**Background**

We make small components for toy firms and have our own tool room and assembly lines. We now want a finished toy under our own label: a ready-to-fly six-rotor drone with a camera, and a hand transmitter that shows the live picture. Buyers are teenagers and adults flying in gardens and parks. It sells in the lower middle of the market, so cost matters a great deal.

**Goals**

- Flight of 0.13 h per charge at 7.4 V and 67 W mean.
- Full thrust at least 1.3 times the flying weight.
- Carry a camera with its mount, 40 g in all. The camera is set by hand from level to 40° down, and records to a microSD card (15 × 11 × 1 mm).
- Control to 250 m in the open.
- A screen that tilts through at least 110°.
- The pilot can tell nose from tail by day and at dusk.
- The pack is changed without tools. A broken propeller or rotor arm is changed with a screwdriver, without soldering.

**Constraints**

- 30,000 sets a year.
- Whole set 1,060 g with pack and cells, of which the aircraft is 540 g.
- Without propellers, the aircraft fits a carton of 600 × 530 × 230 mm. With them turning, it stays within an 800 mm circle.
- It uses our stock pack: 7.4 V, 1,500 mAh, 70 × 35 × 18 mm. Some packs run 2 mm longer and 1 mm thicker.
- It uses our stock 4.3 inch display panel: 105.5 × 67.2 × 3 mm, 95 × 54 mm visible.
- The transmitter runs on AA cells.
- It takes a landing at five times its weight on one side, spread along that side, on grass or paving.
- A blocked rotor must not overheat motor, wiring or pack.
- Licence-free radio: 20 dBm radiated at 2.4 GHz, 25 mW at 5.8 GHz.
- Dry weather, 5 to 35 °C, light wind, wet grass.

**Design reasoning**

### What the air and the ground ask

I reckon with 630 g and not with 540 g: that is the first tally, before wiring. Hover then takes 6.2 N / 6 = 1.03 N per rotor. I estimate a 220 mm propeller at 1.5 N and 28 mN m peak at 4,500 rpm. Lift and torque go with speed squared, so hover is near 3,700 rpm, at about 19 mN m.

A one-sided landing puts 0.63 × 9.81 × 5 = 31 N on one leg.

### Rotor circle, drive and arms

| Choice | Option | At the limits | Result |
|---|---|---|---|
| Propeller | 260 mm, shafts on a 283 mm radius | swept circle 826 mm | too large |
| | 180 mm | power × 220/180: 60 W becomes 73 W, plus 5 W electronics | over 67 W |
| | 220 mm, radius 243 mm | 706 mm swept, 23 mm between tips | chosen |
| Drive, brushed 130 motor | direct | 19 / 1.75 = 10.9 A; even a blocked motor draws only 7.4 / 0.85 = 8.7 A | cannot hover |
| | 8:1 | 6.6 V back-EMF + 1.7 V drop = 8.3 V at full speed | pack too weak |
| | 6.5:1 | 1.7 A in hover; 5.4 + 2.1 = 7.5 V at full speed | chosen |
| Arm, 8 mm square | solid ABS | bends 3.7 mm under 1.5 N, 11 g | soft, heavy |
| | aluminium tube, 0.4 mm wall | 0.36 mm, 5.6 g | chosen |
| Screen | built into the case | adds 101 mm to a 166 mm case, fixed angle | no tilt |
| | hinged on the handle | tilts and comes off | chosen |

### One drive, six times

The pinion has 12 teeth and the gear 78, module 0.4, 18 mm apart. Below 17 teeth a plain 20° pinion is undercut; a profile shift of 0.3 cures that at 12. Tooth load is 19 / 15.6 = 1.2 N in hover and 1.8 N at peak, light enough for acetal on brass.

One glass-filled nylon carrier holds the motor and both 3 × 6 × 2 mm bearings, so one mould sets the gear centres. The bearings sit 28.5 mm apart. The shaft's head pushes the gear up against the lower bearing's inner ring, so lift does not depend on a press fit. A spacer and clip hold the shaft when it hangs.

Hover copper loss is 1.7² × 0.85 = 2.5 W per motor. The motor stands in an open cage with 1 mm of air round it. Air enters through slots under the propeller and leaves below.

### Arms that come off with their plugs

Motor leads run inside the arm and end in plugs. Each hub socket has its floor at the inner end and a bridge at the outer end, 56 to 63 mm from the centre. This moulds without slides. It also leaves 6.6 mm between the bridge and the tongue that takes the arm's screw, so the 5.8 mm motor plug passes.

### Legs, and a path through the belly

Legs and skids are 8 mm round tube with 0.4 mm wall, section modulus 17.3 mm³. Splayed 26°, a leg sees 31 N × 50 mm = 1.55 N m where it enters its root: 90 MPa. The skid sees 15.5 N × 65 mm = 1.0 N m beside the tee: 58 MPa.

At the belly the moment is 31 N × 57 mm = 1.77 N m. A 1 mm shell should not carry that, so the screws pass through it into posts on the hub frame. Two keels, 15 mm high and 1.3 mm thick at the root, take it across at about 19 MPa, where ABS yields near 40 MPa.

### Camera and pack under the belly

The camera hangs on four silicone dampers and tilts from 0 to 45° between two cheeks, held by squeezed rubber washers. At full tilt the lens hood clears the ground by about 35 mm. The camera module has no place for the microSD card, so a socket 1.9 mm high on the back of the camera board takes it from below, through a slot of 2.2 mm in the case.

The pack bay is 73 mm long and 20 mm high; foam takes up the difference. A door with a snap catch closes it. The receiving aerial lies in the tray's nose, outside the metallised shells.

### Pieces

| Piece | Material | Process |
|---|---|---|
| Canopy, lower shell, pod covers and cups | ABS, metallised | moulded, parted on the arms' centre plane |
| Hub frame, tray, door, mount plate, cradle, camera case | ABS | moulded; slides only for pivot holes |
| Crest, nose trim | ABS | moulded, cemented |
| Eye lenses | polycarbonate | moulded |
| Leg roots, tees, end caps | ABS, metallised | moulded; side cores in roots and tees |
| Carriers | PA6-GF30 | moulded |
| Main gears; propellers | acetal; PP | moulded |
| Arms, legs, skids | aluminium 6063-T6 | sawn tube, drilled |
| Pinions | brass | turned, hobbed |
| Rotor shafts | stainless steel 304 | headed, turned, drilled, ground |
| Spacers, stick knobs | aluminium 6061-T6 | turned |
| Bumpers; keypad | foam; silicone | moulded |
| Transmitter, bracket, clamp, monitor shells | ABS | moulded |
| Boards | FR4 | etched, soldered |

At 30,000 sets moulds pay for themselves, and the six pods bring 180,000 of each pod part through one set of tools. Tubes stay sawn stock because they need only a few drilled holes.

Motors, bearings, pack, connectors, fuses, card socket, camera and video modules, display, stick units, switches and screws are bought.

### Current and signals

A blocked motor would draw 7.4 / 0.85 = 8.7 A through a 3 A plug. The flight board therefore measures each motor's current, limits it to 2.9 A, and stops all six after half a second at the limit. The worst total is 6 × 2.9 + 0.7 = 18 A, through a 30 A pack connector.

Firmware cannot stop a motor whose switch has failed closed, so each motor also has its own 3 A fuse on the flight board. It carries the 1.7 A of hover and the 2.5 A of full thrust, so it does not stop a free rotor: with its switch failed closed, that rotor turns at full speed until the pack is unplugged. This hazard stays open until the flight board gets a main switch ahead of all six motors, which firmware can open. A blocked motor that is 65 K warmer has 1.07 ohm and still draws 7.4 / 1.07 = 6.9 A, over twice the fuse's rating.

Six AA cells give the transmitter 9 V. Cells, rocker and monitor use different connectors from lamp and toggles, so no 9 V lead fits a signal socket.

### Building and mending

1. Build each drive on its carrier, fit the arm, then close the pod.
2. Push the six arms into the hub, screw them from below and plug them into the flight board.
3. Add the lower shell, leg roots and canopy.
4. Add tray, pack, camera, legs and propellers.
5. Build transmitter and monitor, and join them with a thumb screw.

A propeller comes off with one screw. An arm needs both shells off: 6 hull, 8 leg-root, 4 frame, 2 pack-socket and 1 arm screw. It is changed complete with its drive and any light strip, because their leads run through it and are soldered on.

### Check against the brief

The model does not yet have the changes called for here: it still has the aircraft and set at their too heavy weight, no main switch, and thin legs.

| Target | Verdict |
|---|---|
| Carton 600 × 530 × 230 mm | met: about 540 × 473 × 202 |
| 800 mm circle | met: 706 mm |
| Set 1,060 g, aircraft 540 g | **missed**: estimated 1,170 g, with the aircraft at 630 g before wiring; both must get lighter before release, starting with shorter pod shells and transmitter walls under 1.8 mm, and thinner shells alone cannot do it, as hull and pods are only 1 mm thick. Will the buyer accept a heavier set, if the aircraft at least comes down to 630 × 17 / 19 = about 560 g, where the drive hovers within its rating? |
| 67 W mean | to be tested: 5.9 V × 1.7 A × 6 = 60 W, plus 5 W, in hover at 630 g; gear friction, the motors' idling current and the wiring's weight are not in this and can use up the 2 W left, so only a lighter aircraft gives a margin |
| 0.13 h | to be tested: 11.1 Wh × 0.8 / 67 W = 0.13 h, no reserve |
| Thrust 1.3 × weight | to be tested: 9.0 N / 6.2 N = 1.45 before wiring, with cold motors; 65 K warmer, even 1.3 takes 5.1 + 2.3 = 7.4 V at the motor, too much for a part-used pack, so weight must come off |
| 40 g camera and mount | carried within the 630 g |
| Tilt to 40° | met: 0 to 45° |
| microSD recording | to be tested: the card goes in through a slot in the camera's underside, into a socket on the camera board |
| Control to 250 m within 20 dBm | to be tested: estimated 18 dBm sent, 88 dB path loss |
| Video within 25 mW | not shown: the sender's rating is 25 mW before the aerial's gain; radiated power must be measured, and the sender turned down if it is over; its reach is to be tested |
| Screen tilt 110° | met: 130° |
| Nose from tail | to be tested: red propellers and white arm lights in front, green arm lights behind |
| Pack without tools | met for the 70 × 18 mm pack; to be tested at 72 × 19 mm, which squeezes the 4 and 3 mm foam pads to about 1 mm |
| Repair by screwdriver | met for a propeller, and for an arm changed complete with its drive, which takes 21 screws; a bare arm tube needs soldering |
| Landing at five times weight | tubes hold, at 90 MPa against a yield of about 170 MPa; moulded roots, tees and screw threads to be tested |
| Blocked rotor | to be tested: firmware limits the current, but cannot stop a motor whose switch has failed closed, so each motor has its own 3 A fuse, and a test must show that it blows before a warm, blocked motor overheats |
| Stock panel, AA cells | met: window 95.5 × 54.5 mm for 95 × 54 mm visible; six cells 14.6 mm apart, each at most 14.5 mm thick |
| 5 to 35 °C, light wind, wet grass | to be tested: hull, pods and camera have open air slots, and at 35 °C the motors may reach 100 °C, about where the pods' ABS softens |
| 30,000 a year | processes suit it; cost not worked out, which must be done before tools are made |

Weak spots:

- Weight comes first: it puts hover at 19 mN m, above the 17 mN m for which the drive is rated. Every gram saved returns thrust and flight time.
- Full speed needs about 7.5 V at the motor, more than the pack's nominal 7.4 V, so only a well-charged pack gives full thrust.
- Motors may warm by 65 K or more over one pack, an estimate still to be tested.
- A landing on a single bumper would put about 167 MPa in the leg, close to what the alloy bears. That lies outside the brief, but it will happen, so the legs need more than their 0.4 mm wall.

design.py (build123d, millimetres) builds the pieces and their assembly, and ends with product, the parts list, where each made piece names the folder of its shop programs. Its other words: bodies: what moves as one, the first standing still; joins: how the copies of a body hold; joints: a tree, each at 0 in the pose drawn; after: joints that move first; holds_by: the pair that keeps a setting, or hand, or load; stops: copies that meet at the end of a range; couples: gears, screws, belts and cables; cables: drawn only; order: each copy with the way it comes from, and how far; show: about six seconds of the product at work; limbs: a latch, tab or flap that bends as part of its piece; yearly: how many are made in a year; spec: the ratings, loads, sizes and flows of such a product; drives: what moves each axis; tools: tool points with their payload; balances: it walks, flies, swims or balances. Part 1 of 4:

FILE: design.py
"""Pathfinder six-rotor camera toy, with its transmitter and video monitor."""

import math
from bisect import bisect
from functools import cache
from itertools import accumulate

from build123d import *


# ---- Layout: the nose points to -x. Heights on the aircraft count from the arms' centre plane, where all shells part.
ARM_Z = 145
ROTOR_R = 243
ARM_ANGLES = (150, 90, 30, -30, -90, -150)  # rotors 1 to 6, clockwise from the nose
HANDS = (1, -1, 1, -1, 1, -1)  # 1 turns anticlockwise from above
BLADE_ANGLES = (48, -3, 104, 77, -10, -49)
LIT_ARMS = (0, 5, 2, 3)  # two white strips in front, two green behind
ARM, ARM_WALL, ARM_LENGTH = 8, 0.4, 170
ARM_START = 42
ARM_HUB_HOLE, ARM_POD_HOLE, ARM_LEAD_HOLE = 5, 165, 97  # from the inner end
LEAD_HOLE, EDGE_BREAK, DRAFT = 4, 0.2, 1
PLAY = 0.15  # between a tube and its moulded socket or plug, at the tightest

# ---- Thread-forming screws: shank, clearance hole, pilot hole, head pocket
SMALL, SMALL_CLEAR, SMALL_PILOT, SMALL_POCKET = 1.7, 1.9, 1.3, 3.8
SCREW, SCREW_CLEAR, SCREW_PILOT, SCREW_POCKET = 2, 2.2, 1.6, 4.4
BOSS = 4.4
SHOULDER, SHOULDER_LENGTH, SHOULDER_HEAD, SHOULDER_THREAD = 2.6, 3, 5, 5  # these screws seat on their shoulder, and squeeze rubber by a set amount

# ---- Rotor drive: one spur stage, 6.5 to 1
MODULE, PINION_TEETH, GEAR_TEETH, SHIFT = 0.4, 12, 78, 0.3
PINION_BACKLASH, GEAR_BACKLASH = 0.02, 0.1
MOTOR_X = -MODULE * (PINION_TEETH + GEAR_TEETH) / 2
MOTOR_D, MOTOR_FLATS, MOTOR_LENGTH, MOTOR_Z = 20, 15, 25, -10  # a 130 can
MOTOR_SHAFT, MOTOR_KNURL, MOTOR_BOSS, MOTOR_SCREW_Y, MOTOR_TAG_Y = 2, 2.04, 6, 6, 4
MOTOR_AIR, HOOP, HOOP_DEPTH, CAGE_LEG = 1, 1.3, 5, 6  # the cage round the motor: air gap, wall, height of its hoop, width of its two legs
PINION_Z, PINION_WIDTH, PINION_BORE = -18, 4.5, 2
GEAR_Z, GEAR_WIDTH, GEAR_RIM, GEAR_WEB, GEAR_HUB = -17.3, 3, 27, 1.2, 7
GEAR_HOLES, GEAR_HOLE, GEAR_HOLE_R = 6, 6, 8.6
SHAFT, SHAFT_Z, SHAFT_TOP, SHAFT_CHAMFER, KNURL_LENGTH = 3, -18, 34, 0.3, 5
SHAFT_HEAD, GEAR_SEAT = (4.2, 0.7), SHAFT + 0.04  # the head under the gear carries the rotor's lift
JOURNAL, KNURL_END = SHAFT - 0.02, SHAFT_Z + 0.5 + KNURL_LENGTH  # above the knurl the shaft is ground to slide through its bearings
CLIP_Z, CLIP, CLIP_GROOVE = 26.2, (6, 0.6), (2.3, 0.65)  # DIN 6799 size 2.3
SHAFT_FLAT, FLAT_Z = 1.1, 27.4  # the flat that clocks the propeller: from the axis, and where it starts
BEARING_OD, BEARING_WIDTH, BEARING_GRIP = 6, 2, 0.06  # MR63
TOWER_D, TOWER_BOTTOM, TOWER_TOP = 8.4, -11.5, 19
END_PLAY = 0.15  # at each end of the tower
SPACER_D, SPACER_BORE, SPACER_NOSE, RING_SEAT = 7, 3.1, (0.5, 2), 4.6
DECK, MOTOR_FLOOR = 1.5, 1.3  # the carrier's plates

# ---- Pod: rows are x, y0, y1, z0, z1, fullness, widest line; x runs outward from the rotor's axis
POD = [(-49, -6.3, 6.3, -6.3, 6.3, 6, 0), (-41, -6.8, 6.8, -7, 7, 5, 0), (-32, -11, 11, -10, 13, 3, 0),
       (-21, -18, 18, -13, 21, (2.4, 3), 0), (-8, -22.5, 22.5, -15, 21, (2.2, 3), 0), (26.5, -23.5, 23.5, -15, 21, (2.1, 3), 0)]
POD_END, POD_WALL = (23, "dome"), 1.05
POD_BLADE, POD_BLADE_RISE = [(-48, 0), (-12, 0), (-27, 5), (-48, 3.2)], 0.7  # the raised spear on each flank, x and z
POD_SPINE, POD_VENT, POD_VENT_X, POD_VENT_PITCH = (-44, -8, 5.5), (9, 1.8), -18.5, 3  # the raised strip on top, x and half width, and its three slots over the motor
COLLAR_STEPS = ((24, 22), (20, 25))  # diameter, top
COLLAR_HOLE, COLLAR_NOTCH = 10, (15, 2)
WELL_R, LOBE_R, LOBE_END, WELL_Z = 20.3, 10.3, -29.5, -20.5
WELL_VENTS, WELL_VENT, WELL_VENT_R, LOBE_VENT_AT = 6, 5, 12, (-23, 3.6)
POD_EARS, POD_NOSE_SCREW = [(-17, -15.5), (-17, 15.5)], (22.8, 0)
POD_SEAT, POD_SPIGOT = -3, 3.4
TUBE_END = ARM_START + ARM_LENGTH - ROTOR_R
TUBE_SCREW_X = ARM_START + ARM_POD_HOLE - ROTOR_R
PLUG_LENGTH = 15  # the carrier's spigot inside the arm

# ---- Propeller: radius, leading edge y and z, trailing edge y and z, thickness
BLADE = [(0, 5, 35.5, -5, 35.5, 2.8), (7, 5.5, 36, -7, 34, 2.6), (16, 7, 36.5, -13, 30.5, 2.1), (27, 8.5, 36.5, -20, 27, 1.8), (46, 8, 36.5, -17, 29.5, 1.6),
         (66, 7, 36.5, -14, 31.5, 1.4), (86, 6, 36, -10.5, 33, 1.3), (105, 5, 35.5, -7.5, 34, 1.2), (109, 3.5, 35.4, -6, 34.2, 1.1), (110, 1.5, 35.2, -4, 34.4, 1.1)]
BLADE_EDGE, CAMBER = 0.75, 0.04
HUB_D, HUB_Z, HUB_TOP, HUB_SCREW_Z, HUB_SEAT, HUB_SCREW = 8.6, 27, 35.5, 30, 3.8, 1.6

# ---- Landing gear
TUBE_D, TUBE_WALL = 8, 0.4
BUMPER_D, BUMPER_LENGTH, BUMPER_END, BUMPER_X = 27, 22, 17, 79
SKID_Y, SKID_Z, SKID_LENGTH = 99, BUMPER_D / 2, 200
CAP_D, CAP_LENGTH, CAP_GRIP = 11.5, 21, 10
LEG_SPLAY, LEG_START, LEG_LENGTH = 26, 5.5, 121
TEE_D, TEE_LENGTH, TEE_STEM, TEE_WEB = 12, 28, 21, 2.4
TEE_SCREW_Z, TEE_SEAT = 15, 7.4  # on the inner side
ROOT_D, ROOT_LENGTH, ROOT_FLANGE, ROOT_SCREW_X, ROOT_PIN, ROOT_SEAT = 13, 16, 3, 10, 10, 5.6
ROOT_SCREW_Y, ROOT_RIM = (-11, 5), 4  # two rows of screws, inboard and outboard of the leg, and the flange round them
CRUSH_RIBS, CRUSH_RIB, CRUSH, CRUSH_LEAD = 6, 0.9, 0.08, 1.5  # in each tube's socket: count, width, interference, lead-in
BELLY = -15
LEG_REACH = (ARM_Z + BELLY - SKID_Z) / math.cos(math.radians(LEG_SPLAY))
ROOT_Y = SKID_Y - LEG_REACH * math.sin(math.radians(LEG_SPLAY))

# ---- Hull: a lofted dome with faceted nose, tail and arm roots
WALL = 1
DOME = [(-101, -44, 44, -18, 51, (2.3, 4), 0), (-40, -49, 49, -18, 55, (2.3, 4), 0), (-15, -50, 50, -18, 55, (2.3, 4), 0), (15, -49, 49, -18, 50, (2.3, 4), 0),
        (50, -44, 44, -18, 40, (2.3, 4), 0), (80, -32, 32, -17, 26.5, (2.3, 4), 0), (92, -21, 21, -12, 17, (2.3, 3), 0),
        (101, -11, 11, -6.5, 8, (2.3, 3), 0)]
BROW = (46, "dome")
# Faceted rows: distance from the centre, half width, height of the shoulder, half width of the top, height, depth
NOSE = [(62, 40, 16, 3, 33, 16), (97, 31, 8, 2, 22, 11), (113, 19, 4.5, 1.5, 12.5, 7), (129, 3, 1.5, 0.8, 2.5, 2.5)]
TAIL = [(72, 21, 13, 8, 24, 14), (100, 16, 9, 7, 15, 10), (109, 13, 6, 6, 9.5, 8), (120, 7, 2, 4.5, 3.5, 3.5)]
FRONT_ROOT = [(32, 37, 11, 24, 19, 16), (88, 19, 9, 8, 18, 14), (109, 11.5, 6, 6, 10.5, 11)]
REAR_ROOT = [(32, 27, 10, 14, 16, 16), (84, 15, 9, 6, 16, 13), (97, 11.5, 6, 6, 10.5, 10.5)]
SIDE_ROOT = [(32, 30, 9, 18, 16, 16), (54, 21, 8, 10, 14, 16), (68, 11.5, 6, 6, 10.5, 12)]
ROOTS = ((FRONT_ROOT, 134), (SIDE_ROOT, 96), (REAR_ROOT, 124), (REAR_ROOT, 124), (SIDE_ROOT, 96), (FRONT_ROOT, 134))  # with the reach of each sleeve
SLEEVE_BASE, SLEEVE_TIP = (9.5, 5.5, 6, 8.5, 9), (6.2, 4.4, 4.4, 6.1, 6.1)
# Ribs on the dome: x, y, half width, height
FOREHEAD = [(-96, 0, 3, -0.5), (-90, 0, 8, 4.5), (-76, 0, 10, 3.4), (-55, 0, 9, 2.6), (-30, 0, 6, 1.8), (2, 0, 1.5, -0.3)]
RIBS = [[(-76, 32.5, 1.5, -0.4), (-62, 35.5, 3, 2.2), (-44, 38, 3.5, 2.6), (-20, 41, 1.5, -0.4)],
        [(-38, 24, 1.5, -0.3), (-22, 25, 3.5, 2), (-2, 26.5, 4, 2.4), (20, 31, 1.5, -0.3)],
        [(-24, 33.5, 1.2, -0.3), (-12, 36, 2.5, 2), (2, 37, 2.5, 2), (16, 37, 1.2, -0.4)],
        [(28, 34, 1.5, -0.3), (48, 32, 3.5, 2.4), (68, 27, 3, 2.2), (86, 21, 1.5, -0.4)]]
SPRUE_AT, SPRUE_HOLE = (-14, 12), 3  # the canopy's sprue is drilled out under the crest
# Almond shapes in plan: the two tips and the width
EYE, EYE_RIM, LENS_FLANGE = ((-86, 17), (-52, 28), 7.5), 1.6, 1.5
REAR_VENT, NOSTRIL, TEAR = ((27, 20), (64, 20), 6), ((-116, 7.5), (-104, 13), 3), ((-108, 17), (-92, 25), 4.5)
LEAF = ((-90, 0), (-50, 0), 8)
CREST_OUTER, CREST_INNER = [(-65, 15), (-25, 20), (37, 14), (70, 10), (86, 3)], [(18, 0.4), (-12, 6), (-40, 11.5), (-65, 14)]
CREST_THICK, CREST_PEGS = 1.6, [(-25, -14.5), (-25, 14.5), (55, 0)]
BLAZE, BLAZE_PEGS, PEG = [(-126, 0.6), (-103, 6.5), (-100, 4)], [(-118, 0), (-104, 0)], 2
HULL_SCREWS = [(-111, 0), (98, 0), (-66, -49.5), (-66, 49.5), (56, -43), (56, 43)]
HULL_SEAT, HULL_SPIGOT = -3.5, 3.8

# ---- Hub frame and flight board
HUB_FLOOR, HUB_PLATE, HUB_WINDOW, HUB_RING = -ARM / 2, 1.4, 34, (45.5, 20.6)  # ring wall: distance from the centre, half length of a side
SOCKET_HALF, SOCKET_BRIDGE, SOCKET_END, LEAD_IN = ARM / 2 + 0.2, 56, 63, 0.5  # an arm's JST XH and PH plugs pass between tongue and bridge
TONGUE = (8.5, 4.6, 0.6)  # it reaches into the arm and takes the screw, under the leads: length, width, top
KEEL, FRAME_SCREWS = 1.3, [(-39, 8), (39, 8)]
BOARD_FLATS, BOARD_Z, BOARD_THICK, BOARD_HOLE = 64, 9.2, 1.2, 4
BOARD_SCREW_R, BOARD_SCREW_ANGLES, GROMMET_LIP = 31, (60, 120, 240, 300), 1.1
BOARD_SEAT = BOARD_Z + (BOARD_THICK - SHOULDER_LENGTH) / 2
MOTOR_PLUG_R, LEAD_DROP_R = 27, 36
STRIP_PLUG_X, INNER_PLUG_X, LIGHT_PLUG_Y = 28.5, 22.5, 3.6  # the inner plugs serve the eyes in front and the camera behind
PACK_PADS = [(11, -3), (11, 3)]  # plus, minus
FUSE, FUSE_R = (6.1, 2.7, 2.7), 19  # one inside each motor's plug
EYE_BOARD, EYE_BOARD_AT, EYE_BOARD_Z, EYE_SCREW_PITCH = (24, 17, 0.8), (-62, 11), 32, 15
STRIP, STRIP_START = (58, 6, 0.8), 135

# ---- Battery tray
PACK, PACK_X = (70, 35, 18), 3
TRAY_FRONT, TRAY_REAR, TRAY_HALF, TRAY_BOTTOM, TRAY_WALL = -76, 38, 19.4, -36.2, 1.2
PACK_STOP, ROOF_PAD, END_PAD = -35, (40, 20, 3), (4, 20, 10)  # the bay takes a pack up to 73 long and 20 thick; foam takes up the rest
FINGER_NOTCH = (11, 16)  # in both walls at the mouth: length and depth
TRAY_SCREWS = [(-56, 23), (PACK_X, 23)]
DOOR_THICK, DOOR_PIVOT, DOOR_KNUCKLE, DOOR_EAR, DOOR_SWING = 2.4, (32, -38.8), (7, 13), (13.2, 15.2), 100
CATCH_X, CATCH_Z, CATCH_THICK, CATCH_BITE = 19.5, (-35, -25), 1.8, 1.2
POWER_PLUG_X, POWER_PLUG, POWER_EAR_Y, POWER_EAR_Z = 65, (8.2, 15.6), 12.5, (-7.5, -5)  # XT60
CAMERA_SOCKET_AT, CAMERA_SOCKET, AERIAL_WAY = (26, -25.5), (10, 6), (-47, 12)  # in the belly

# ---- Camera and its damped mount
MOUNT_X, MOUNT, MOUNT_THICK, MOUNT_Z, CRADLE_Z = 2, (48, 50), 1.5, -42.5, -52.5
DAMPER_X, DAMPER_Y, DAMPER_NECK, DAMPER_D = 18, 19, 4, 8.5
MOUNT_SCREW_X = 11
TILT_Z, TILT, TILT_SET = -81, 45, 25  # the camera looks down by up to TILT, and is set to TILT_SET
CHEEK, CHEEK_THICK, CHEEK_Y, CHEEK_GAP = 11, 2.4, 28.9, 0.05
CAMERA, CAMERA_R, CAMERA_FRONT, CAMERA_BACK, CAMERA_PIVOT = (57, 41), 6, 6.5, 10.5, 4  # the pivot lies behind the case's seam
LENS_RING, LENS_HOOD, LENS_D = (32, 11), (24, 25), 14  # diameter and reach from the case's seam
CAMERA_BOARD, CAMERA_SCREWS = (52, 36, 1), [(-22.5, 14.5), (22.5, 14.5)]
CAMERA_SEAT, CAMERA_LEAD_X, CAMERA_LEAD_PITCH, FIN_HEIGHT, CAMERA_MODULE = -2, 14, 1.4, 5, 26
CARD_X, CARD_SLOT, CARD_SCOOP = 10, (12.4, 2.2), 2.5  # for a microSD card, 11 x 1
CARD_SOCKET, CARD_SOCKET_Y = (14, 15, 1.9), -10  # on the board's back, with its mouth 0.5 inside the board's edge

# ---- Transmitter: it lies on its back beside the aircraft. x to the pilot's right, y away from him, z = 0 at the seam.
TX_AT, TX_TURN = (-170, -404), -54
TX, TX_R, TX_FRONT, TX_BACK, TX_EDGE, TX_WALL = (168, 166), 34, 20, 25, 9, 1.8
HUMP, HUMP_Y, HUMP_DEPTH = (60, 40), 74, 11
TX_SCREWS = [(-72, -48), (72, -48), (-36, 66), (36, 66)]
STICKS, WELL_D, WELL_EAR, WELL_EAR_Z = [(-49, 21), (49, 21)], 49, 28.5, 13.5
STICK_Z, STICK_THROW, STICK_LEVER, DOME_R, KNOB = 4, 22, 3, 15, (8, 17, 21)  # knob: diameter, length, height of its foot
TOGGLES, ROCKER_AT, LAMP_AT, EYELET_AT, BUTTONS = [(-61, 63), (61, 63)], (0, 35), (0, 12), (0, -17), [(-55, -18), (55, -18)]
BUTTON_TRAVEL, BUTTON_STEM, BUTTON_GRIP, BUTTON_PLAY = 0.25, (3.5, 9.5), 3, 0.5  # stem: diameter and height above the board
ROCKER = (19, 12.7)  # the body of a KCD1 switch
SOUND_HOLES, BADGE, BADGE_Y, BUTTON_D = [(-16, 0), (16, 0), (-16, -7), (16, -7)], (62, 30), -50, 6
NAME_PANEL = (24, 6.5)  # sunk between the sound holes
TX_BOARD, TX_BOARD_Y, TX_BOARD_Z, TX_BOARD_SCREWS = (144, 78, 1.6), 12, -4, [(-67, -10), (67, -10), (-20, 46), (20, 46)]
CELL_PITCH, BAY_Y, BAY, BAY_DEPTH, LID_THICK, LID_SCREW_X = 14.6, -38, (88.5, 57.5), 16.3, 1.4, 50  # six AA cells
HANDLE_X, HANDLE_Y, HANDLE_BAR, HANDLE_DEPTH = 47, 120, 8, 9
AERIAL_NECK, TX_LEAD_X, LEAD_D, LEAD_BUSH = 6, 56, 2.5, 4.5
CLAMP, CLAMP_THICK, CLAMP_SCREWS = (66, 21), 4, [(-27, 7.2), (27, 7.2)]
HINGE_Y, HINGE_Z, FINGER, OUTER_FINGER, FINGER_GAP, FINGER_R = 119, 10.5, 3.3, 2.8, 0.1, 5
HINGE_BOLT, HINGE_NUT = 4, 7
MONITOR_TILT, MONITOR_FOLD = 35, 130  # up from lying in line with the case: as set, and at most
HINGE_BLOCK = (12, 4, 6)  # at the root of the monitor's fingers: half width, height, depth

# ---- Monitor: x to the right, y up the screen from its middle, z = 0 at the seam
MONITOR, MONITOR_R, MONITOR_FRONT, MONITOR_BACK, MONITOR_WALL, MONITOR_GAP = (130, 101), 7, 7, 11, 1.6, 11
WINDOW, WINDOW_AT, BEZEL, PANEL = (95.5, 54.5), (-3, 4), 4.5, (105.5, 67.2, 3)
PANEL_AT, TAIL_X, TAIL_WIDE = (WINDOW_AT[0], WINDOW_AT[1] - 2.5), -17, 21
DRIVER, DRIVER_AT = (44, 42, 1.4), (-28, 1.5)  # the panel's video board
KEY_X, KEY_Y, KEY_PITCH, KEYS, KEY, POWER_KEY = 57, 20, 10.6, 5, (7, 4.5), 6
KEY_Z, KEY_WEB, KEY_BAR = 1.8, 0.55, 2.2  # each key hangs 0.3 over a tactile switch 1.5 high
MONITOR_SCREWS = [(-58, 43.5), (58, 43.5)]
MONITOR_BOARD, MONITOR_BOARD_AT, MONITOR_BOARD_Z = (56, 72, 1.2), (34, 2), -1.2
MONITOR_BOARD_SCREWS, JACK_Y = [(11, -29), (46, -29), (11, 33), (46, 33)], 30


# ---- Lofted skins
def section(x, y0, y1, z0, z1, n, mid, slope, side):
    """The outline across X at x: y0 to y1 wide at height mid, z0 to z1 high. n: 2 an ellipse, 3 full, 6 nearly square; (above, below) if they differ. Both halves lean in from mid by slope, the draft."""
    y, half, edges = (y0 + y1) / 2, (y1 - y0) / 2, []
    for high, power in zip((z1 - mid, z0 - mid), n if isinstance(n, tuple) else (n, n)):
        if abs(high) < 1e-6:
            edges.append(Edge.make_line((x, y1, mid), (x, y0, mid)))
            continue
        lean = min(slope * abs(high), 0.6 * half)
        turns = [k * math.pi / 400 for k in range(401)]
        rise = [abs(math.sin(t)) ** (2 / power) if 0 < k < 400 else 0 for k, t in enumerate(turns)]
        fine = [Vector(x, y + (half - lean * r) * math.copysign(abs(math.cos(t)) ** (2 / power), math.cos(t)), mid + high * r) for t, r in zip(turns, rise)]
        run = [0, *accumulate((b - a).length for a, b in zip(fine, fine[1:]))]
        spots = [(bisect(run, s := run[-1] * k / 12) - 1, s) for k in range(1, 12)]
        points = [fine[0], *(fine[i] + (fine[i + 1] - fine[i]) * ((s - run[i]) / (run[i + 1] - run[i])) for i, s in spots), fine[-1]]
        ways = [Vector(0, -lean, way * high).normalized() * (run[-1] / 12) for way in (1, -1)]
        edges.append(Edge.make_spline(points, ways, parameters=list(range(13)), scale=False))
    return Wire([edges[side < 0], Edge.make_line((x, y0, mid), (x, y1, mid))] if side else edges)


def rounded(s, depth, how):
    """Rows that close the end s over depth: a "dome", a barrel about "y" or "z" (which narrows at its tip, for draft), or "flat" with an edge of that radius."""
    x, y0, y1, z0, z1, n, mid = s
    y, out = (y0 + y1) / 2, []
    for f in (0.12, 0.2, 0.3, 0.4, 0.5, 0.6, 0.7, 0.8, 0.87, 0.93, 0.97, 0.99, 1):
        fy, fz = {"dome": (f, f), "y": (1, f), "z": (f, 1 - (1 - f) ** 4 * 1.3), "flat": (1, 1)}[how]
        edge = abs(depth) * (1 - f) * (how == "flat")
        out.append((x + depth * (1 - math.sqrt(1 - f * f)), y + (y0 - y) * fy + edge, y + (y1 - y) * fy - edge, mid + (z0 - mid) * fz + edge, mid + (z1 - mid) * fz - edge, n, mid))
    return out


def even(rows):
    """Rows at even steps, on curves that pass through the given ones and never overshoot them: a loft through uneven sections bulges."""
    flat = [(*r[:5], *(r[5] if isinstance(r[5], tuple) else (r[5], r[5])), r[6]) for r in rows]
    steps = [math.hypot(b[0] - a[0], max(abs(v - u) for u, v in zip(a[1:5], b[1:5]))) for a, b in zip(flat, flat[1:])]
    rates = [[(v - u) / h for u, v in zip(a, b)] for a, b, h in zip(flat, flat[1:], steps)]
    slopes = [rates[0], *([2 * p * q / (p + q) if p * q > 0 else 0 for p, q in zip(a, b)] for a, b in zip(rates, rates[1:])), rates[-1]]
    out, count = [], min(max(round(sum(steps) / 15), 20), 40)
    for i in range(count):
        s, k = i * sum(steps) / (count - 1), 0
        while k < len(steps) - 1 and s > steps[k]:
            s, k = s - steps[k], k + 1
        t, h = s / steps[k], steps[k]
        r = [(1 + 2 * t) * (1 - t) ** 2 * a + t * (1 - t) ** 2 * h * p + t * t * (3 - 2 * t) * b + t * t * (t - 1) * h * q for a, b, p, q in zip(flat[k], flat[k + 1], slopes[k], slopes[k + 1])]
        out.append((*r[:5], (r[5], r[6]), r[7]))
    return out


def laid(rows, wall, start, end, past):
    rows = [(*r[:5], r[5] if len(r) > 5 else 2.5, r[6] if len(r) > 6 else (r[3] + r[4]) / 2) for r in rows]
    if wall:
        slope = lambda k, i: (rows[min(k + 1, len(rows) - 1)][i] - rows[max(k - 1, 0)][i]) / (rows[min(k + 1, len(rows) - 1)][0] - rows[max(k - 1, 0)][0])
        rows = [(r[0], *(r[i] + wall * math.hypot(1, slope(k, i)) * (1 if i % 2 else -1) for i in range(1, 5)), *r[5:]) for k, r in enumerate(rows)]
    for way, how in ((1, start), (-1, end)):
        first, rest = (rows[0], rows[1:]) if way > 0 else (rows[-1], rows[-2::-1])
        first = (first[0] + way * (wall if how else -past * bool(wall)), *first[1:])
        rows = ((rounded(first, way * max(how[0] - wall, 1), how[1]) if how else [first]) + rest)[::way]
    return even(rows)


def body(rows, wall=0.0, start=None, end=None, side=0, past=1.0, draft=1.5, at=Plane.XY):
    """A smooth solid along X through rows (x, y0, y1, z0, z1, n, mid); n and mid may be left off; mid = z0 (a flat bottom) is for solid bodies with square or dome ends only.
    start, end: (depth, "dome", "y", "z" or "flat") closes that end inside the first or last x, round or with an edge radius, and the next row lies further in than depth; None cuts it square and leaves it open.
    With wall: the room inside, which runs past an open end. side: 1 or -1 gives only what lies above or below mid; a room then reaches 1 past it, so that a half shell is the one less the other. at: where X, Y and Z lie."""
    rows = [(*r[:6], r[6] - side * bool(wall)) for r in laid(rows, wall, start, end, past)]
    near = [(rows[max(k - 1, 0)], rows[min(k + 1, len(rows) - 1)]) for k in range(len(rows))]
    steep = [min(math.hypot(1, max(abs(b[1] - a[1]), abs(b[2] - a[2])) / (b[0] - a[0])), 4) for a, b in near]
    return Solid.make_loft([at * section(*r, math.tan(math.radians(draft)) * s, side) for r, s in zip(rows, steep)])


# ---- Drafted features
def lean(height, draft=DRAFT):
    return abs(height) * math.tan(math.radians(draft))


def post(d, root, tip, at=(0, 0), draft=DRAFT):
    """A boss, or the hole of a core pin, along z: d across at its tip, wider at its root."""
    plane = Plane((*at, root), z_dir=(0, 0, tip - root))
    if not draft:
        return Solid.make_cylinder(d / 2, abs(tip - root), plane)
    return Solid.make_cone(d / 2 + lean(tip - root, draft), d / 2, abs(tip - root), plane)


def rod(d, start, end):
    way = Vector(end) - Vector(start)
    return Solid.make_cylinder(d / 2, way.length, Plane(start, z_dir=way))


def brick(x0, x1, y0, y1, z0, z1):
    return Solid.make_box(abs(x1 - x0), abs(y1 - y0), abs(z1 - z0), Plane((min(x0, x1), min(y0, y1), min(z0, z1))))


def frame(x0, x1, y0, y1, z, r=0, inset=0):
    """A level rectangle with round corners."""
    (x0, x1), (y0, y1) = sorted((x0, x1)), sorted((y0, y1))
    wire = Wire.make_polygon([(x0 + inset, y0 + inset, z), (x1 - inset, y0 + inset, z), (x1 - inset, y1 - inset, z), (x0 + inset, y1 - inset, z)])
    return Face(wire).fillet_2d(r - inset, Face(wire).vertices()).outer_wire() if r else wire


def pad(x0, x1, y0, y1, root, tip, r=0, draft=DRAFT):
    """A block, rib or pocket along z: these sizes at its root, narrower at its tip."""
    return Solid.make_loft([frame(x0, x1, y0, y1, root, r), frame(x0, x1, y0, y1, tip, r, lean(tip - root, draft))], ruled=True)


def about(at, size, grow=0):
    return at[0] - size[0] / 2 - grow, at[0] + size[0] / 2 + grow, at[1] - size[1] / 2 - grow, at[1] + size[1] / 2 + grow


def gusset(x0, x1, x_top, thick, root, tip):
    """A rib along x that stands against a wall at x0 and slopes from x1 at its root to x_top."""
    return Solid.make_loft([frame(x0, x1, -thick / 2, thick / 2, root), frame(x0, x_top, -thick / 2, thick / 2, tip, inset=lean(tip - root, 0.6))], ruled=True)


def flatted(d, flats, z):
    """The outline of a can motor: a circle with two flats square to x."""
    x, y = flats / 2, math.sqrt(d * d - flats * flats) / 2
    return Wire([Edge.make_line((x, -y, z), (x, y, z)), Edge.make_three_point_arc((x, y, z), (0, d / 2, z), (-x, y, z)),
                 Edge.make_line((-x, y, z), (-x, -y, z)), Edge.make_three_point_arc((-x, -y, z), (0, -d / 2, z), (x, -y, z))])


def can(grow, root, tip, draft=DRAFT):
    """The motor's outline, larger by grow at the tip."""
    rings = [flatted(MOTOR_D + 2 * g, MOTOR_FLATS + 2 * g, z) for g, z in ((grow + lean(tip - root, draft), root), (grow, tip))]
    return Solid.make_loft(rings, ruled=True)


def toothed(teeth, shift, backlash, z, phase=0):
    """The face of a 20 degree involute wheel; with phase 0 a tooth points along x."""
    pressure, pitch = math.radians(20), MODULE * teeth / 2
    base, tip, root = pitch * math.cos(pressure), pitch + MODULE * (1 + shift), pitch - MODULE * (1.25 - shift)
    involute = lambda a: math.tan(a) - a
    half = lambda r: (MODULE * (math.pi / 2 + 2 * shift * math.tan(pressure)) - backlash) / (2 * pitch) + involute(pressure) - involute(math.acos(min(base / r, 1)))
    spot = lambda r, a: (r * math.cos(a), r * math.sin(a), z)
    edges, radii = [], (root, (root + tip) / 2, tip)
    for k in range(teeth):
        a, step = (k + phase) * math.tau / teeth, math.tau / teeth
        edges += [Edge.make_three_point_arc(*(spot(r, a - half(r)) for r in radii)), Edge.make_line(spot(tip, a - half(tip)), spot(tip, a + half(tip))),
                  Edge.make_three_point_arc(*(spot(r, a + half(r)) for r in radii[::-1])), Edge.make_line(spot(root, a + half(root)), spot(root, a + step - half(root)))]
    return Face(Wire(edges))


def ring(count, radius, start=0):
    return [(radius * math.cos(a), radius * math.sin(a)) for a in (math.radians(start + k * 360 / count) for k in range(count))]


def pairs(spots):
    """These places and their mirror images across the centre plane."""
    return [(x, s * y) for x, y in spots for s in (-1, 1)]


# ---- Rotor units
def arm_notch(x0, x1, side):
    """Half of the square seat that a shell closes round an arm."""
    half = ARM / 2 + 0.1
    return pad(x0, x1, -half - 0.05, half + 0.05, -side * 0.5, side * (ARM / 2 + 0.1))


def pod_form(side, wall=0):
    return body(POD, wall, end=POD_END, side=side, past=-POD_WALL)


def pod_notch(side):
    return arm_notch(POD[0][0] - 0.5, POD[0][0] + POD_WALL + 0.4, side)


def pod_blades(side):
    with BuildPart() as blades:
        with BuildSketch(Plane.XZ):
            Polygon(*[(x, side * z) for x, z in POD_BLADE[::side]], align=None)
        extrude(amount=30, both=True)
        add(pod_form(side, -POD_BLADE_RISE), mode=Mode.INTERSECT)
    return blades.part


def pod_vents():
    """Cooling air comes in here, from under the propeller."""
    with BuildSketch(Plane.XY.offset(16)) as slots:
        with Locations((POD_VENT_X, 0)), GridLocations(1, POD_VENT_PITCH, 1, 3):
            SlotOverall(*POD_VENT)
    return [Solid.extrude(face, (0, 0, 5.9)) for face in slots.faces()]


def make_pod_cover():
    x, _ = POD_NOSE_SCREW
    with BuildPart() as room:
        add(pod_form(1, POD_WALL))
        add([post(d - 2 * POD_WALL, 10, top - POD_WALL, draft=2) for d, top in COLLAR_STEPS])
        add([post(BOSS, 25, -2, at, 0.6) for at in POD_EARS], mode=Mode.SUBTRACT)  # screw bosses
        add(pad(x - 2.4, x + 8, -2.4, 2.4, 18, -2, 2, 0.6), mode=Mode.SUBTRACT)
    with BuildPart() as cover:
        add([pod_form(1), pod_blades(1), pad(*POD_SPINE[:2], -POD_SPINE[2], POD_SPINE[2], 4.5, 23, 2) & pod_form(1, -POD_BLADE_RISE)])
        add([post(d, 10, top, draft=2) for d, top in COLLAR_STEPS])
        add(room.part, mode=Mode.SUBTRACT)
        add([post(POD_SPIGOT, 0, 0.2 - DECK, at) for at in (*POD_EARS, POD_NOSE_SCREW)])
        add([post(SMALL_PILOT - 0.1, -DECK, 7, at, 0.7) for at in (*POD_EARS, POD_NOSE_SCREW)], mode=Mode.SUBTRACT)
        add([pod_notch(1), *pod_vents()], mode=Mode.SUBTRACT)
        with BuildSketch(Plane.XY.offset(COLLAR_STEPS[-1][1])):  # the shaft's opening, notched for cooling air
            Circle(COLLAR_HOLE / 2)
            Rectangle(*COLLAR_NOTCH, rotation=45)
            Rectangle(*COLLAR_NOTCH, rotation=-45)
        extrude(amount=-2 * POD_WALL, mode=Mode.SUBTRACT)
    return cover.part


def keyhole(inset, root):
    """The well under a pod: a round for the gear and a lobe for the pinion."""
    floor, lobe = WELL_Z + inset, LOBE_R - inset + lean(root - WELL_Z - inset, 1.5)
    return post(2 * (WELL_R - inset), root, floor, draft=1.5) + pad(LOBE_END + LOBE_R - lobe, 0, -lobe, lobe, root, floor, lobe - 3, 1.5)


def make_pod_cup():
    x, _ = POD_NOSE_SCREW
    with BuildPart() as room:
        add(pod_form(-1, POD_WALL))
        add(keyhole(POD_WALL, -3))
        add([post(5.8, -15, -DECK, at) for at in POD_EARS], mode=Mode.SUBTRACT)  # screw bosses
        add(pad(x - 3.2, x + 8, -3.2, 3.2, -13, 2, 2.5), mode=Mode.SUBTRACT)
    with BuildPart() as cup:
        add([pod_form(-1), pod_blades(-1)])
        add(keyhole(0, -4))
        add(room.part, mode=Mode.SUBTRACT)
        for at in (*POD_EARS, POD_NOSE_SCREW):
            add([post(SMALL_POCKET - 0.2, -14, POD_SEAT, at, 0.6), post(SMALL_CLEAR, POD_SEAT, 0, at, 0)], mode=Mode.SUBTRACT)
        add(post(POD_SPIGOT + 0.15, 0, -DECK, POD_NOSE_SCREW), mode=Mode.SUBTRACT)
        add(pod_notch(-1), mode=Mode.SUBTRACT)
        add([post(WELL_VENT, WELL_Z + 2, WELL_Z, at) for at in ring(WELL_VENTS, WELL_VENT_R, 30) + pairs([LOBE_VENT_AT])], mode=Mode.SUBTRACT)  # air outlets
    return cup.part


def motor_air():
    """The room round the motor, open from above to its front face."""
    return Pos(MOTOR_X, 0) * can(MOTOR_AIR - lean(MOTOR_Z, 0.6), 0, MOTOR_Z, 0.6)


def make_carrier():
    """Holds the motor, in an open cage, and both bearings at their centre distance, and plugs into the arm."""
    inside, floor, plug_end = ARM / 2 - ARM_WALL, MOTOR_Z - MOTOR_FLOOR, TUBE_END - PLUG_LENGTH
    bore, ends = inside - PLAY / 2, (inside - PLAY, -inside)  # the screw draws the plug onto the tube's floor
    flat, cage = MOTOR_FLATS / 2, MOTOR_FLATS / 2 + MOTOR_AIR + HOOP
    with BuildPart() as carrier:
        with BuildSketch():
            with Locations((POD_EARS[0][0], 0)):
                SlotCenterToCenter(2 * POD_EARS[1][1], 5.4, rotation=90)
            Polygon((MOTOR_X, -11), (0, -3.5), (0, 3.5), (MOTOR_X, 11), align=None)
        extrude(amount=-DECK)
        add([post(TOWER_D, 0, TOWER_TOP, draft=0.6), post(TOWER_D + 2 * lean(TOWER_TOP + TOWER_BOTTOM, 0.6), 0, TOWER_BOTTOM, draft=0.6)])
        add(Pos(MOTOR_X, 0) * can(MOTOR_AIR + HOOP, 0, -HOOP_DEPTH, 0.6))
        add(pad(MOTOR_X - cage, MOTOR_X + cage, -CAGE_LEG / 2, CAGE_LEG / 2, 0, floor, draft=0.6))
        with BuildSketch(Plane.XY.offset(MOTOR_Z)), Locations((MOTOR_X, 0)):
            SlotOverall(2 * MOTOR_SCREW_Y + 5, MOTOR_BOSS + 3, rotation=90)
        extrude(amount=-MOTOR_FLOOR)
        add([gusset(-3, MOTOR_X + cage - 1, -5, 1.3, 0, TOWER_TOP - 4), pad(MOTOR_X + cage - 1, -3, -0.7, 0.7, 0, floor + 1, draft=0.6)])
        for s in (-1, 1):  # an H section: the leads lie in its upper channel
            add([pad(plug_end, TUBE_END + 1, s * (bore - 1.2), s * bore, 0, z, draft=0.6) for z in ends])
            add([pad(TUBE_END, MOTOR_X - cage + 1, s * (bore - 1.2), s * (ARM / 2 + 0.4), 0, z, draft=0.6) for z in ends])
        add(brick(plug_end, MOTOR_X, 1 - bore, bore - 1, -1.2, 0))
        add(pad(TUBE_SCREW_X - 2, TUBE_SCREW_X + 2, 0.6 - bore, bore - 0.6, 0, -inside))
        add([Pos(plug_end, s * bore) * Rot(0, 0, 45) * brick(-0.3, 0.3, -0.3, 0.3, -ARM, ARM) for s in (-1, 1)], mode=Mode.SUBTRACT)
        add(motor_air(), mode=Mode.SUBTRACT)
        add([pad(MOTOR_X + s * (flat + 0.1), MOTOR_X + s * (cage - 0.5), -2, 2, MOTOR_Z, MOTOR_Z + 2, draft=3) for s in (-1, 1)])  # they clock the motor by its flats
        for end, way in ((TOWER_TOP, -1), (TOWER_BOTTOM, 1)):  # bearing seats, with a lead-in
            add([post(BEARING_OD - BEARING_GRIP, end, end + way * BEARING_WIDTH, draft=0), post(BEARING_OD - BEARING_GRIP, end, end + way * 0.3, draft=40)], mode=Mode.SUBTRACT)
            add(post(4.8, end, 0, draft=0.6), mode=Mode.SUBTRACT)
        add(post(MOTOR_BOSS + 0.1, MOTOR_Z, floor, (MOTOR_X, 0), 0), mode=Mode.SUBTRACT)  # the pinion passes through it
        add([post(SCREW_CLEAR, MOTOR_Z, floor, at, 0) for at in pairs([(MOTOR_X, MOTOR_SCREW_Y)])], mode=Mode.SUBTRACT)
        add([post(POD_SPIGOT + 0.15, 0, -DECK, at, 0) for at in POD_EARS], mode=Mode.SUBTRACT)
        add(post(SMALL_PILOT, 0, -inside, (TUBE_SCREW_X, 0), 0), mode=Mode.SUBTRACT)
    return carrier.part


def make_main_gear():
    middle, top = GEAR_Z + GEAR_WIDTH / 2, TOWER_BOTTOM - END_PLAY
    with BuildPart() as gear:
        extrude(toothed(GEAR_TEETH, -SHIFT, GEAR_BACKLASH, GEAR_Z, 0.5), GEAR_WIDTH, dir=(0, 0, 1))
        add([post(GEAR_RIM, middle + s * GEAR_WIDTH / 2, middle + s * GEAR_WEB / 2, draft=3) for s in (-1, 1)], mode=Mode.SUBTRACT)
        add([post(GEAR_HUB, middle, SHAFT_Z), post(GEAR_HUB, middle, top - 0.6), post(RING_SEAT, top - 0.6, top, draft=0)])
        add([post(GEAR_HOLE, GEAR_Z, middle + 1, at) for at in ring(GEAR_HOLES, GEAR_HOLE_R)], mode=Mode.SUBTRACT)
        add([post(SHAFT, SHAFT_Z, top, draft=0), post(SHAFT, SHAFT_Z, SHAFT_Z + 0.3, draft=40)], mode=Mode.SUBTRACT)
    return gear.part


def make_pinion():
    with BuildPart() as pinion:
        extrude(toothed(PINION_TEETH, SHIFT, PINION_BACKLASH, 0), PINION_WIDTH, dir=(0, 0, 1))
        Hole(PINION_BORE / 2)
    return pinion.part


def make_rotor_shaft():
    with BuildPart() as shaft:
        add([post(SHAFT_HEAD[0], SHAFT_Z, SHAFT_Z - SHAFT_HEAD[1], draft=0), post(GEAR_SEAT, SHAFT_Z, KNURL_END, draft=0), post(JOURNAL, KNURL_END, SHAFT_TOP, draft=0)])
        chamfer(shaft.edges().sort_by(Axis.Z)[-1], SHAFT_CHAMFER)
        with BuildSketch(Plane.XY.offset(CLIP_Z)):
            Circle(SHAFT)
            Circle(CLIP_GROOVE[0] / 2, mode=Mode.SUBTRACT)
        extrude(amount=CLIP_GROOVE[1], mode=Mode.SUBTRACT)
        add(brick(-SHAFT, SHAFT, SHAFT_FLAT, SHAFT, FLAT_Z, SHAFT_TOP), mode=Mode.SUBTRACT)
        add(rod(HUB_SCREW, (0, -SHAFT, HUB_SCREW_Z), (0, SHAFT, HUB_SCREW_Z)), mode=Mode.SUBTRACT)  # tapped M1.6
    return shaft.part


SPACER_LENGTH = CLIP_Z - TOWER_TOP - END_PLAY


def make_spacer():
    with BuildPart() as spacer:
        with BuildSketch(Plane.XZ):  # its nose bears on the inner ring only
            Polygon((SPACER_BORE / 2, 0), (RING_SEAT / 2, 0), (RING_SEAT / 2, SPACER_NOSE[0]), (SPACER_D / 2, SPACER_NOSE[1]), (SPACER_D / 2, SPACER_LENGTH), (SPACER_BORE / 2, SPACER_LENGTH), align=None)
        revolve(axis=Axis.Z)
    return spacer.part


def blade_stations(hand):
    """From tip to tip: x, then y and z of the edge toward -y, of the edge toward +y, and the thickness."""
    out = []
    for way, rows in ((-1, BLADE[:0:-1]), (1, BLADE)):
        for r, y_lead, z_lead, y_trail, z_trail, thick in rows:
            edges = sorted([(way * hand * y_lead, z_lead), (way * hand * y_trail, z_trail)])
            out.append((way * r, *edges[0], *edges[1], thick))
    return out


def blade_line(x, y0, z0, y1, z1, thick, face):
    """The upper (1) or lower (-1) face of a section, or its camber line (0)."""
    crown = (z0 + z1) / 2 + CAMBER * (y1 - y0) + face * thick / 2
    return Edge.make_three_point_arc((x, y0, z0 + face * BLADE_EDGE / 2), (x, (y0 + y1) / 2, crown), (x, y1, z1 + face * BLADE_EDGE / 2))


@cache
def make_propeller(hand):
    sections = []
    for row in blade_stations(hand):
        upper, lower = blade_line(*row, 1), blade_line(*row, -1)
        sections.append(Wire([upper, Edge.make_line(upper @ 1, lower @ 1), lower.reversed(), Edge.make_line(lower @ 0, upper @ 0)]))
    with BuildPart() as bore:  # it bottoms on the shaft's end, and its flat lines up the screw's holes
        add([post(SHAFT + 0.08, HUB_Z, SHAFT_TOP, draft=0), post(SHAFT + 0.08, HUB_Z, HUB_Z + 0.3, draft=40)])
        add(brick(-SHAFT, SHAFT, SHAFT_FLAT + 0.04, SHAFT, FLAT_Z + 0.3, SHAFT_TOP), mode=Mode.SUBTRACT)
    with BuildPart() as propeller:
        add(Solid.make_loft(sections, ruled=True))
        add(post(HUB_D, HUB_TOP, HUB_Z))
        add([bore.part, hub_screw_hole(HUB_D)], mode=Mode.SUBTRACT)
    return propeller.part


def hub_screw_hole(reach):
    """Along y: a pocket for the head, and a clearance hole through both walls."""
    return Pos(0, 0, HUB_SCREW_Z) * rod(2 * HUB_SCREW + 0.3, (0, HUB_SEAT, 0), (0, reach, 0)).fuse(rod(HUB_SCREW + 0.2, (0, -reach, 0), (0, HUB_SEAT, 0)))


def make_arm():
    with BuildPart() as arm:
        with BuildSketch(Plane.YZ):
            Rectangle(ARM, ARM)
            Rectangle(ARM - 2 * ARM_WALL, ARM - 2 * ARM_WALL, mode=Mode.SUBTRACT)
        extrude(amount=ARM_LENGTH)
        add([post(d, 0, -ARM, (x, 0), 0) for d, x in ((SMALL_CLEAR, ARM_HUB_HOLE), (SMALL_CLEAR, ARM_POD_HOLE), (LEAD_HOLE, ARM_LEAD_HOLE))], mode=Mode.SUBTRACT)
        add(post(LEAD_HOLE, -ARM / 2, EDGE_BREAK - ARM / 2, (ARM_LEAD_HOLE, 0), 45), mode=Mode.SUBTRACT)
    return arm.part


# ---- Landing gear: x runs along the skid, z up the leg
LEG_HOLES = (TEE_SCREW_Z - LEG_START, LEG_REACH - ROOT_PIN - LEG_START)


def make_leg():
    with BuildPart() as leg:
        add(post(TUBE_D, 0, LEG_LENGTH, draft=0))
        Hole(TUBE_D / 2 - TUBE_WALL)
        add([rod(SMALL_CLEAR, (0, -TUBE_D, LEG_HOLES[0]), (0, TUBE_D, LEG_HOLES[0])), rod(SMALL_CLEAR, (-TUBE_D, 0, LEG_HOLES[1]), (TUBE_D, 0, LEG_HOLES[1]))], mode=Mode.SUBTRACT)
    return leg.part


def make_skid():
    with BuildPart() as skid:
        with BuildSketch(Plane.YZ):
            Circle(TUBE_D / 2)
            Circle(TUBE_D / 2 - TUBE_WALL, mode=Mode.SUBTRACT)
        extrude(amount=SKID_LENGTH / 2, both=True)
        add(rod(SMALL_CLEAR, (0, -TUBE_D, 0), (0, TUBE_D, 0)), mode=Mode.SUBTRACT)
    return skid.part


def tube_socket(mouth, end, turn=0, play=PLAY):
    """A drafted bore along z whose straight ribs grip the tube."""
    grip, out, way = (TUBE_D - CRUSH) / 2, TUBE_D / 2 + 0.5, math.copysign(1, end - mouth)
    outline = ((out, mouth), (grip, mouth + way * CRUSH_LEAD), (grip, end), (out, end))
    rib_ = Solid.extrude(Face(Wire.make_polygon([(r, -CRUSH_RIB / 2, z) for r, z in outline])), (0, CRUSH_RIB, 0))
    return post(TUBE_D + play, mouth, end, draft=0.55).cut(*(Rot(0, 0, turn + k * 360 / CRUSH_RIBS) * rib_ for k in range(CRUSH_RIBS)))


def tee_bores():
    """The leg's socket, and the two halves of the skid's."""
    return [tube_socket(TEE_STEM, LEG_START), Rot(0, 90, 0) * tube_socket(TEE_LENGTH / 2, -2.5), Rot(0, -90, 0) * tube_socket(TEE_LENGTH / 2, 2.5, play=PLAY + 0.04)]

def make_tee():
    with BuildPart() as tee:
        add(Rot(0, 90, 0) * post(TEE_D, -TEE_LENGTH / 2, TEE_LENGTH / 2, draft=0))
        add(post(TEE_D - 0.4, 0, TEE_STEM, draft=0))
        with BuildSketch(Plane.XZ):  # curved webs from the stem to the barrel's ends
            with BuildLine():
                Polyline((TEE_D / 2 - 0.5, TEE_STEM - 1), (0, TEE_STEM - 1), (0, 5), (TEE_LENGTH / 2 - 0.5, 5), (TEE_LENGTH / 2 - 0.5, TEE_D / 2))
                RadiusArc((TEE_LENGTH / 2 - 0.5, TEE_D / 2), (TEE_D / 2 - 0.5, TEE_STEM - 1), 18)
            make_face()
            mirror(about=Plane.YZ)
        extrude(amount=TEE_WEB / 2, both=True)
        add([Rot(90, 0, 0) * post(BOSS, 0, TEE_SEAT, (0, z), 2) for z in (0, TEE_SCREW_Z)])
        add(tee_bores(), mode=Mode.SUBTRACT)
        add([rod(SMALL_PILOT, (0, 0, z), (0, -TEE_SEAT, z)) for z in (0, TEE_SCREW_Z)], mode=Mode.SUBTRACT)
    return tee.part


ROOT_FACE = Plane.XY.rotated((-LEG_SPLAY, 0, 0))  # the belly, as the leg root sees it


def root_screw_hole(reach):
    return Pos(0, 0, -ROOT_PIN) * rod(SMALL_PILOT, (-reach, 0, 0), (reach, 0, 0)).fuse(rod(SMALL_POCKET, (ROOT_SEAT, 0, 0), (reach, 0, 0)))


def make_leg_root():
    slant, shift, seat = math.cos(math.radians(LEG_SPLAY)), lean(ROOT_FLANGE, LEG_SPLAY), LEG_START + LEG_LENGTH - LEG_REACH
    faces = ((ROOT_FACE, 0), (Plane((0, 0, -ROOT_FLANGE / slant), ROOT_FACE.x_dir, ROOT_FACE.z_dir), 2 * lean(ROOT_FLANGE / slant)))
    inner, outer = ROOT_SCREW_Y
    with BuildPart() as root:
        add(post(ROOT_D, 6, -ROOT_LENGTH))
        split(bisect_by=ROOT_FACE, keep=Keep.BOTTOM)
        for face, slim in faces:
            with BuildSketch(face), Locations((0, (inner + outer) / 2)):
                RectangleRounded(2 * (ROOT_SCREW_X + ROOT_RIM) - slim, outer - inner + 2 * ROOT_RIM - slim, ROOT_RIM - slim / 2)
        loft(ruled=True)
        for x in (-ROOT_SCREW_X, ROOT_SCREW_X):  # the screws stand square to the belly, in slots that draw along the leg
            for y in ROOT_SCREW_Y:
                for face, slim in faces:
                    with BuildSketch(face), Locations((x, y - shift / 2)):
                        SlotOverall(SCREW_CLEAR + shift + slim + 0.1, SCREW_CLEAR + slim, rotation=90)
                loft(ruled=True, mode=Mode.SUBTRACT)
        add([tube_socket(-ROOT_LENGTH, seat, 30), post(TUBE_D - 3, seat, 4), root_screw_hole(ROOT_D)], mode=Mode.SUBTRACT)
    return root.part


def make_end_cap():
    r, straight = CAP_D / 2 - 0.3, CAP_LENGTH - CAP_D / 2 + 0.3
    with BuildPart() as cap:
        add(post(2 * r, 0, straight))
        with Locations((0, 0, straight)):
            Sphere(r, arc_size1=0, align=None)
            Sphere(r - 1.8, arc_size1=0, align=None, mode=Mode.SUBTRACT)
        add([post(TUBE_D + PLAY, 0, CAP_GRIP, draft=0.55), post(2 * r - 3.6, CAP_GRIP, straight)], mode=Mode.SUBTRACT)
    return cap.part


def make_bumper():
    half, r, bore = BUMPER_LENGTH / 2, BUMPER_D / 2, TUBE_D / 2 - 0.4  # stretched onto the skid
    with BuildPart() as bumper:
        with BuildSketch(Plane.XZ) as outline:
            Polygon((bore, -half), (BUMPER_END / 2, -half), (r - 0.2, 4 - half), (r, 0), (r - 0.2, half - 4), (BUMPER_END / 2, half), (bore, half), align=None)
            fillet(outline.vertices().group_by(Axis.X)[-2], 3)
        revolve(axis=Axis.Z)
    return bumper.part


# ---- Hull
def facet_outline(row, side, wall):
    """Half the outline of a faceted row, from the seam to the crown, set in by the wall."""
    _, w, shoulder, crown, height, depth = row
    if side < 0:
        shoulder, crown, height = 0.7 * depth, 0.7 * w, depth
    corners = [(w, 0), (w - 0.1 * shoulder, shoulder), (crown, height), (0, height)]
    if not wall:
        return corners[:3]
    lines = [(0, 1, -1)]
    for (y0, z0), (y1, z1) in zip(corners, corners[1:]):
        a, b = (z1 - z0) / math.dist((y0, z0), (y1, z1)), (y0 - y1) / math.dist((y0, z0), (y1, z1))
        lines.append((a, b, a * y0 + b * z0 - wall))
    return [((c * e - b * f) / (a * e - b * d), (a * f - c * d) / (a * e - b * d)) for (a, b, c), (d, e, f) in zip(lines, lines[1:])]


def facets(rows, side, wall=0, short=None):
    """A faceted body along x. With wall: the room inside it, which stops short of the tip."""
    if wall:
        a, b = rows[-2:]
        t = 1 - (short or wall) / (b[0] - a[0])
        rows = [*rows[:-1], tuple(u + t * (v - u) for u, v in zip(a, b))]
    wires = []
    for k, row in enumerate(rows):
        half = facet_outline(row, side, wall * 1.08)
        rake = math.tan(math.radians(2)) * (k == len(rows) - 1)
        wires.append(Wire.make_polygon([(row[0] - rake * z, s * y, side * z) for s, way in ((1, 1), (-1, -1)) for y, z in half[::way]]))
    return Solid.make_loft(wires, ruled=True)


@cache
def dome(side=1, wall=0):
    return body(DOME, wall, start=BROW, side=side)


def nose(side=1, wall=0):
    return Rot(0, 0, 180) * facets(NOSE, side, wall, 7)


def fairings(side, wall=0):
    """Nose, tail, and a root and a sleeve for each arm."""
    out = [nose(side, wall), facets(TAIL, side, wall, 2.5)]
    for angle, (rows, reach) in zip(ARM_ANGLES, ROOTS):
        sleeve = [(rows[-1][0] - 4, *SLEEVE_BASE), (reach, *SLEEVE_TIP)]
        out += [Rot(0, 0, angle) * facets(rows, side, wall), Rot(0, 0, angle) * facets(sleeve, side, wall)]
    return out


def hull_notches(side):
    return [Rot(0, 0, angle) * arm_notch(reach - WALL - 0.8, reach + 0.5, side) for angle, (_, reach) in zip(ARM_ANGLES, ROOTS)]


def height(solid, x, y):
    return max(point.Z for point, _ in solid.find_intersection_points(Axis((x, y, 0), (0, 0, 1))))


def rib(rows, s=1, wall=0):
    """A rounded rib that rises out of the dome and runs out at both ends. With wall: the hollow under it."""
    wires = []
    for x, y, half, rise in rows:
        half, rise = max(half - 0.9 * wall, 0.6), rise - 0.3 * wall
        a, top, b = [Vector(x, s * y + k * half, height(dome(1, wall), x, s * y + k * half) + lift) for k, lift in ((-1, -0.8), (0, rise), (1, -0.8))]
        low = min(a.Z, b.Z) - 5
        wires.append(Wire([Edge.make_bezier(a, 2 * top - (a + b) / 2, b), *Wire.make_polygon([b, (x, b.Y, low), (x, a.Y, low), a], close=False).edges()]))
    return Solid.make_loft(wires)


def dome_ribs(wall=0):
    """The forehead, with its leaf-shaped groove, and the ribs of both flanks."""
    return [rib(FOREHEAD, 1, wall) - almond(LEAF, 1, 10, 62, 1.1 * wall), *(rib(rows, s, wall) for rows in RIBS for s in (-1, 1))]


def almond(shape, s, z0, z1, grow=0):
    """An upright prism on two arcs with blunt tips; s is the side of the aircraft."""
    (xa, ya), (xb, yb), wide = shape
    a, b = Vector(xa, s * ya, z0), Vector(xb, s * yb, z0)
    along = (b - a).normalized()
    across = Vector(-along.Y, along.X)
    a, b, tip, belly = a - along * grow, b + along * grow, across * (0.55 + grow * 0.75), across * (wide / 2 + grow)
    edges = [Edge.make_three_point_arc(a + tip, (a + b) / 2 + belly, b + tip), Edge.make_line(b + tip, b - tip),
             Edge.make_three_point_arc(b - tip, (a + b) / 2 - belly, a - tip), Edge.make_line(a - tip, a + tip)]
    return Solid.extrude(Face(Wire(edges)), (0, 0, z1 - z0))


def canopy_windows():
    """Eyes, rear vents, nostrils, and the holes for the trims' pegs."""
    out = [almond(shape, s, *span) for shape, span in ((EYE, (22, 52)), (REAR_VENT, (24, 50)), (NOSTRIL, (2, 18))) for s in (-1, 1)]
    for solid, spots in ((dome(), CREST_PEGS), (nose(), BLAZE_PEGS)):
        out += [post(PEG + 0.2, z - 4, z + 2, at, 0) for at in spots for z in [height(solid, *at)]]
    return out


EYE_SCREWS = pairs([(EYE_BOARD_AT[0] + k * EYE_SCREW_PITCH / 2, EYE_BOARD_AT[1]) for k in (-1, 1)])


def make_canopy(drilled=True):
    with BuildPart() as room:
        add([dome(1, WALL), *fairings(1, WALL)])
        add(dome_ribs(WALL))
        add([post(BOSS + 0.2, 30, -2, at, 0.6) for at in HULL_SCREWS], mode=Mode.SUBTRACT)  # screw bosses
        add([post(BOSS - 0.6, 56, EYE_BOARD_Z, at, 0.6) for at in EYE_SCREWS], mode=Mode.SUBTRACT)
    with BuildPart() as canopy:
        add([dome(), *fairings(1)])
        add(dome_ribs())
        add([almond(EYE, s, 20, 55, EYE_RIM) & dome(1, -0.8) for s in (-1, 1)])
        add([almond(TEAR, s, 4, 20) & Pos(0, 0, 0.7) * nose() for s in (-1, 1)])
        add(room.part, mode=Mode.SUBTRACT)
        add([post(HULL_SPIGOT, 0, -1.2, at) for at in HULL_SCREWS])
        add([post(SCREW_PILOT - 0.15, -1.5, 11, at, 0.6) for at in HULL_SCREWS], mode=Mode.SUBTRACT)
        add([post(SMALL_PILOT - 0.15, EYE_BOARD_Z, EYE_BOARD_Z + 13, at, 0.6) for at in EYE_SCREWS], mode=Mode.SUBTRACT)
        add([*canopy_windows(), *hull_notches(1)], mode=Mode.SUBTRACT)
        if drilled:
            add(post(SPRUE_HOLE, 45, 60, SPRUE_AT, 0), mode=Mode.SUBTRACT)
    return canopy.part


def make_crest():
    """The forked plate that stands proud along the spine."""
    with BuildPart() as crest:
        with BuildSketch(Plane.XY.offset(15)):
            with BuildLine():
                for s in (-1, 1):
                    Spline([(x, s * y) for x, y in CREST_OUTER])
                    Spline([(x, s * y) for x, y in CREST_INNER])
                    Line(*[(x, s * y) for x, y in (CREST_INNER[-1], CREST_OUTER[0])])
                Line(*pairs(CREST_OUTER[-1:]))
                Line(*pairs(CREST_INNER[:1]))
            make_face()
        extrude(amount=50, dir=(0, 0, 1))
        add(dome(1, -CREST_THICK), mode=Mode.INTERSECT)
        add(dome(), mode=Mode.SUBTRACT)
        add([post(PEG, z + 0.8, z - 3, at) for at in CREST_PEGS for z in [height(dome(), *at)]])
    return crest.part


def make_nose_trim():
    with BuildPart() as trim:
        with BuildSketch(Plane.XY.offset(2)):
            Polygon(*[(x, -y) for x, y in BLAZE], *BLAZE[::-1], align=None)
        extrude(amount=30)
        add(Pos(0, 0, CREST_THICK) * nose(), mode=Mode.INTERSECT)
        add(nose(), mode=Mode.SUBTRACT)
        add([post(PEG, z + 0.7, z - 3, at) for at in BLAZE_PEGS for z in [height(nose(), *at)]])
    return trim.part


def make_lens(s):
    """It goes in from inside; its flange lies against the canopy."""
    with BuildPart() as lens:
        add(almond(EYE, s, 20, 55, -0.1) & dome(1, -0.6))
        add(almond(EYE, s, 19, 56, LENS_FLANGE) & dome(1, WALL))
        add(dome(1, WALL + 1.2), mode=Mode.SUBTRACT)
    return lens.part


ROOT_SCREWS = pairs([(x, ROOT_Y + y) for x in (-ROOT_SCREW_X, ROOT_SCREW_X) for y in ROOT_SCREW_Y])
POWER_SCREWS = pairs([(POWER_PLUG_X, POWER_EAR_Y)])
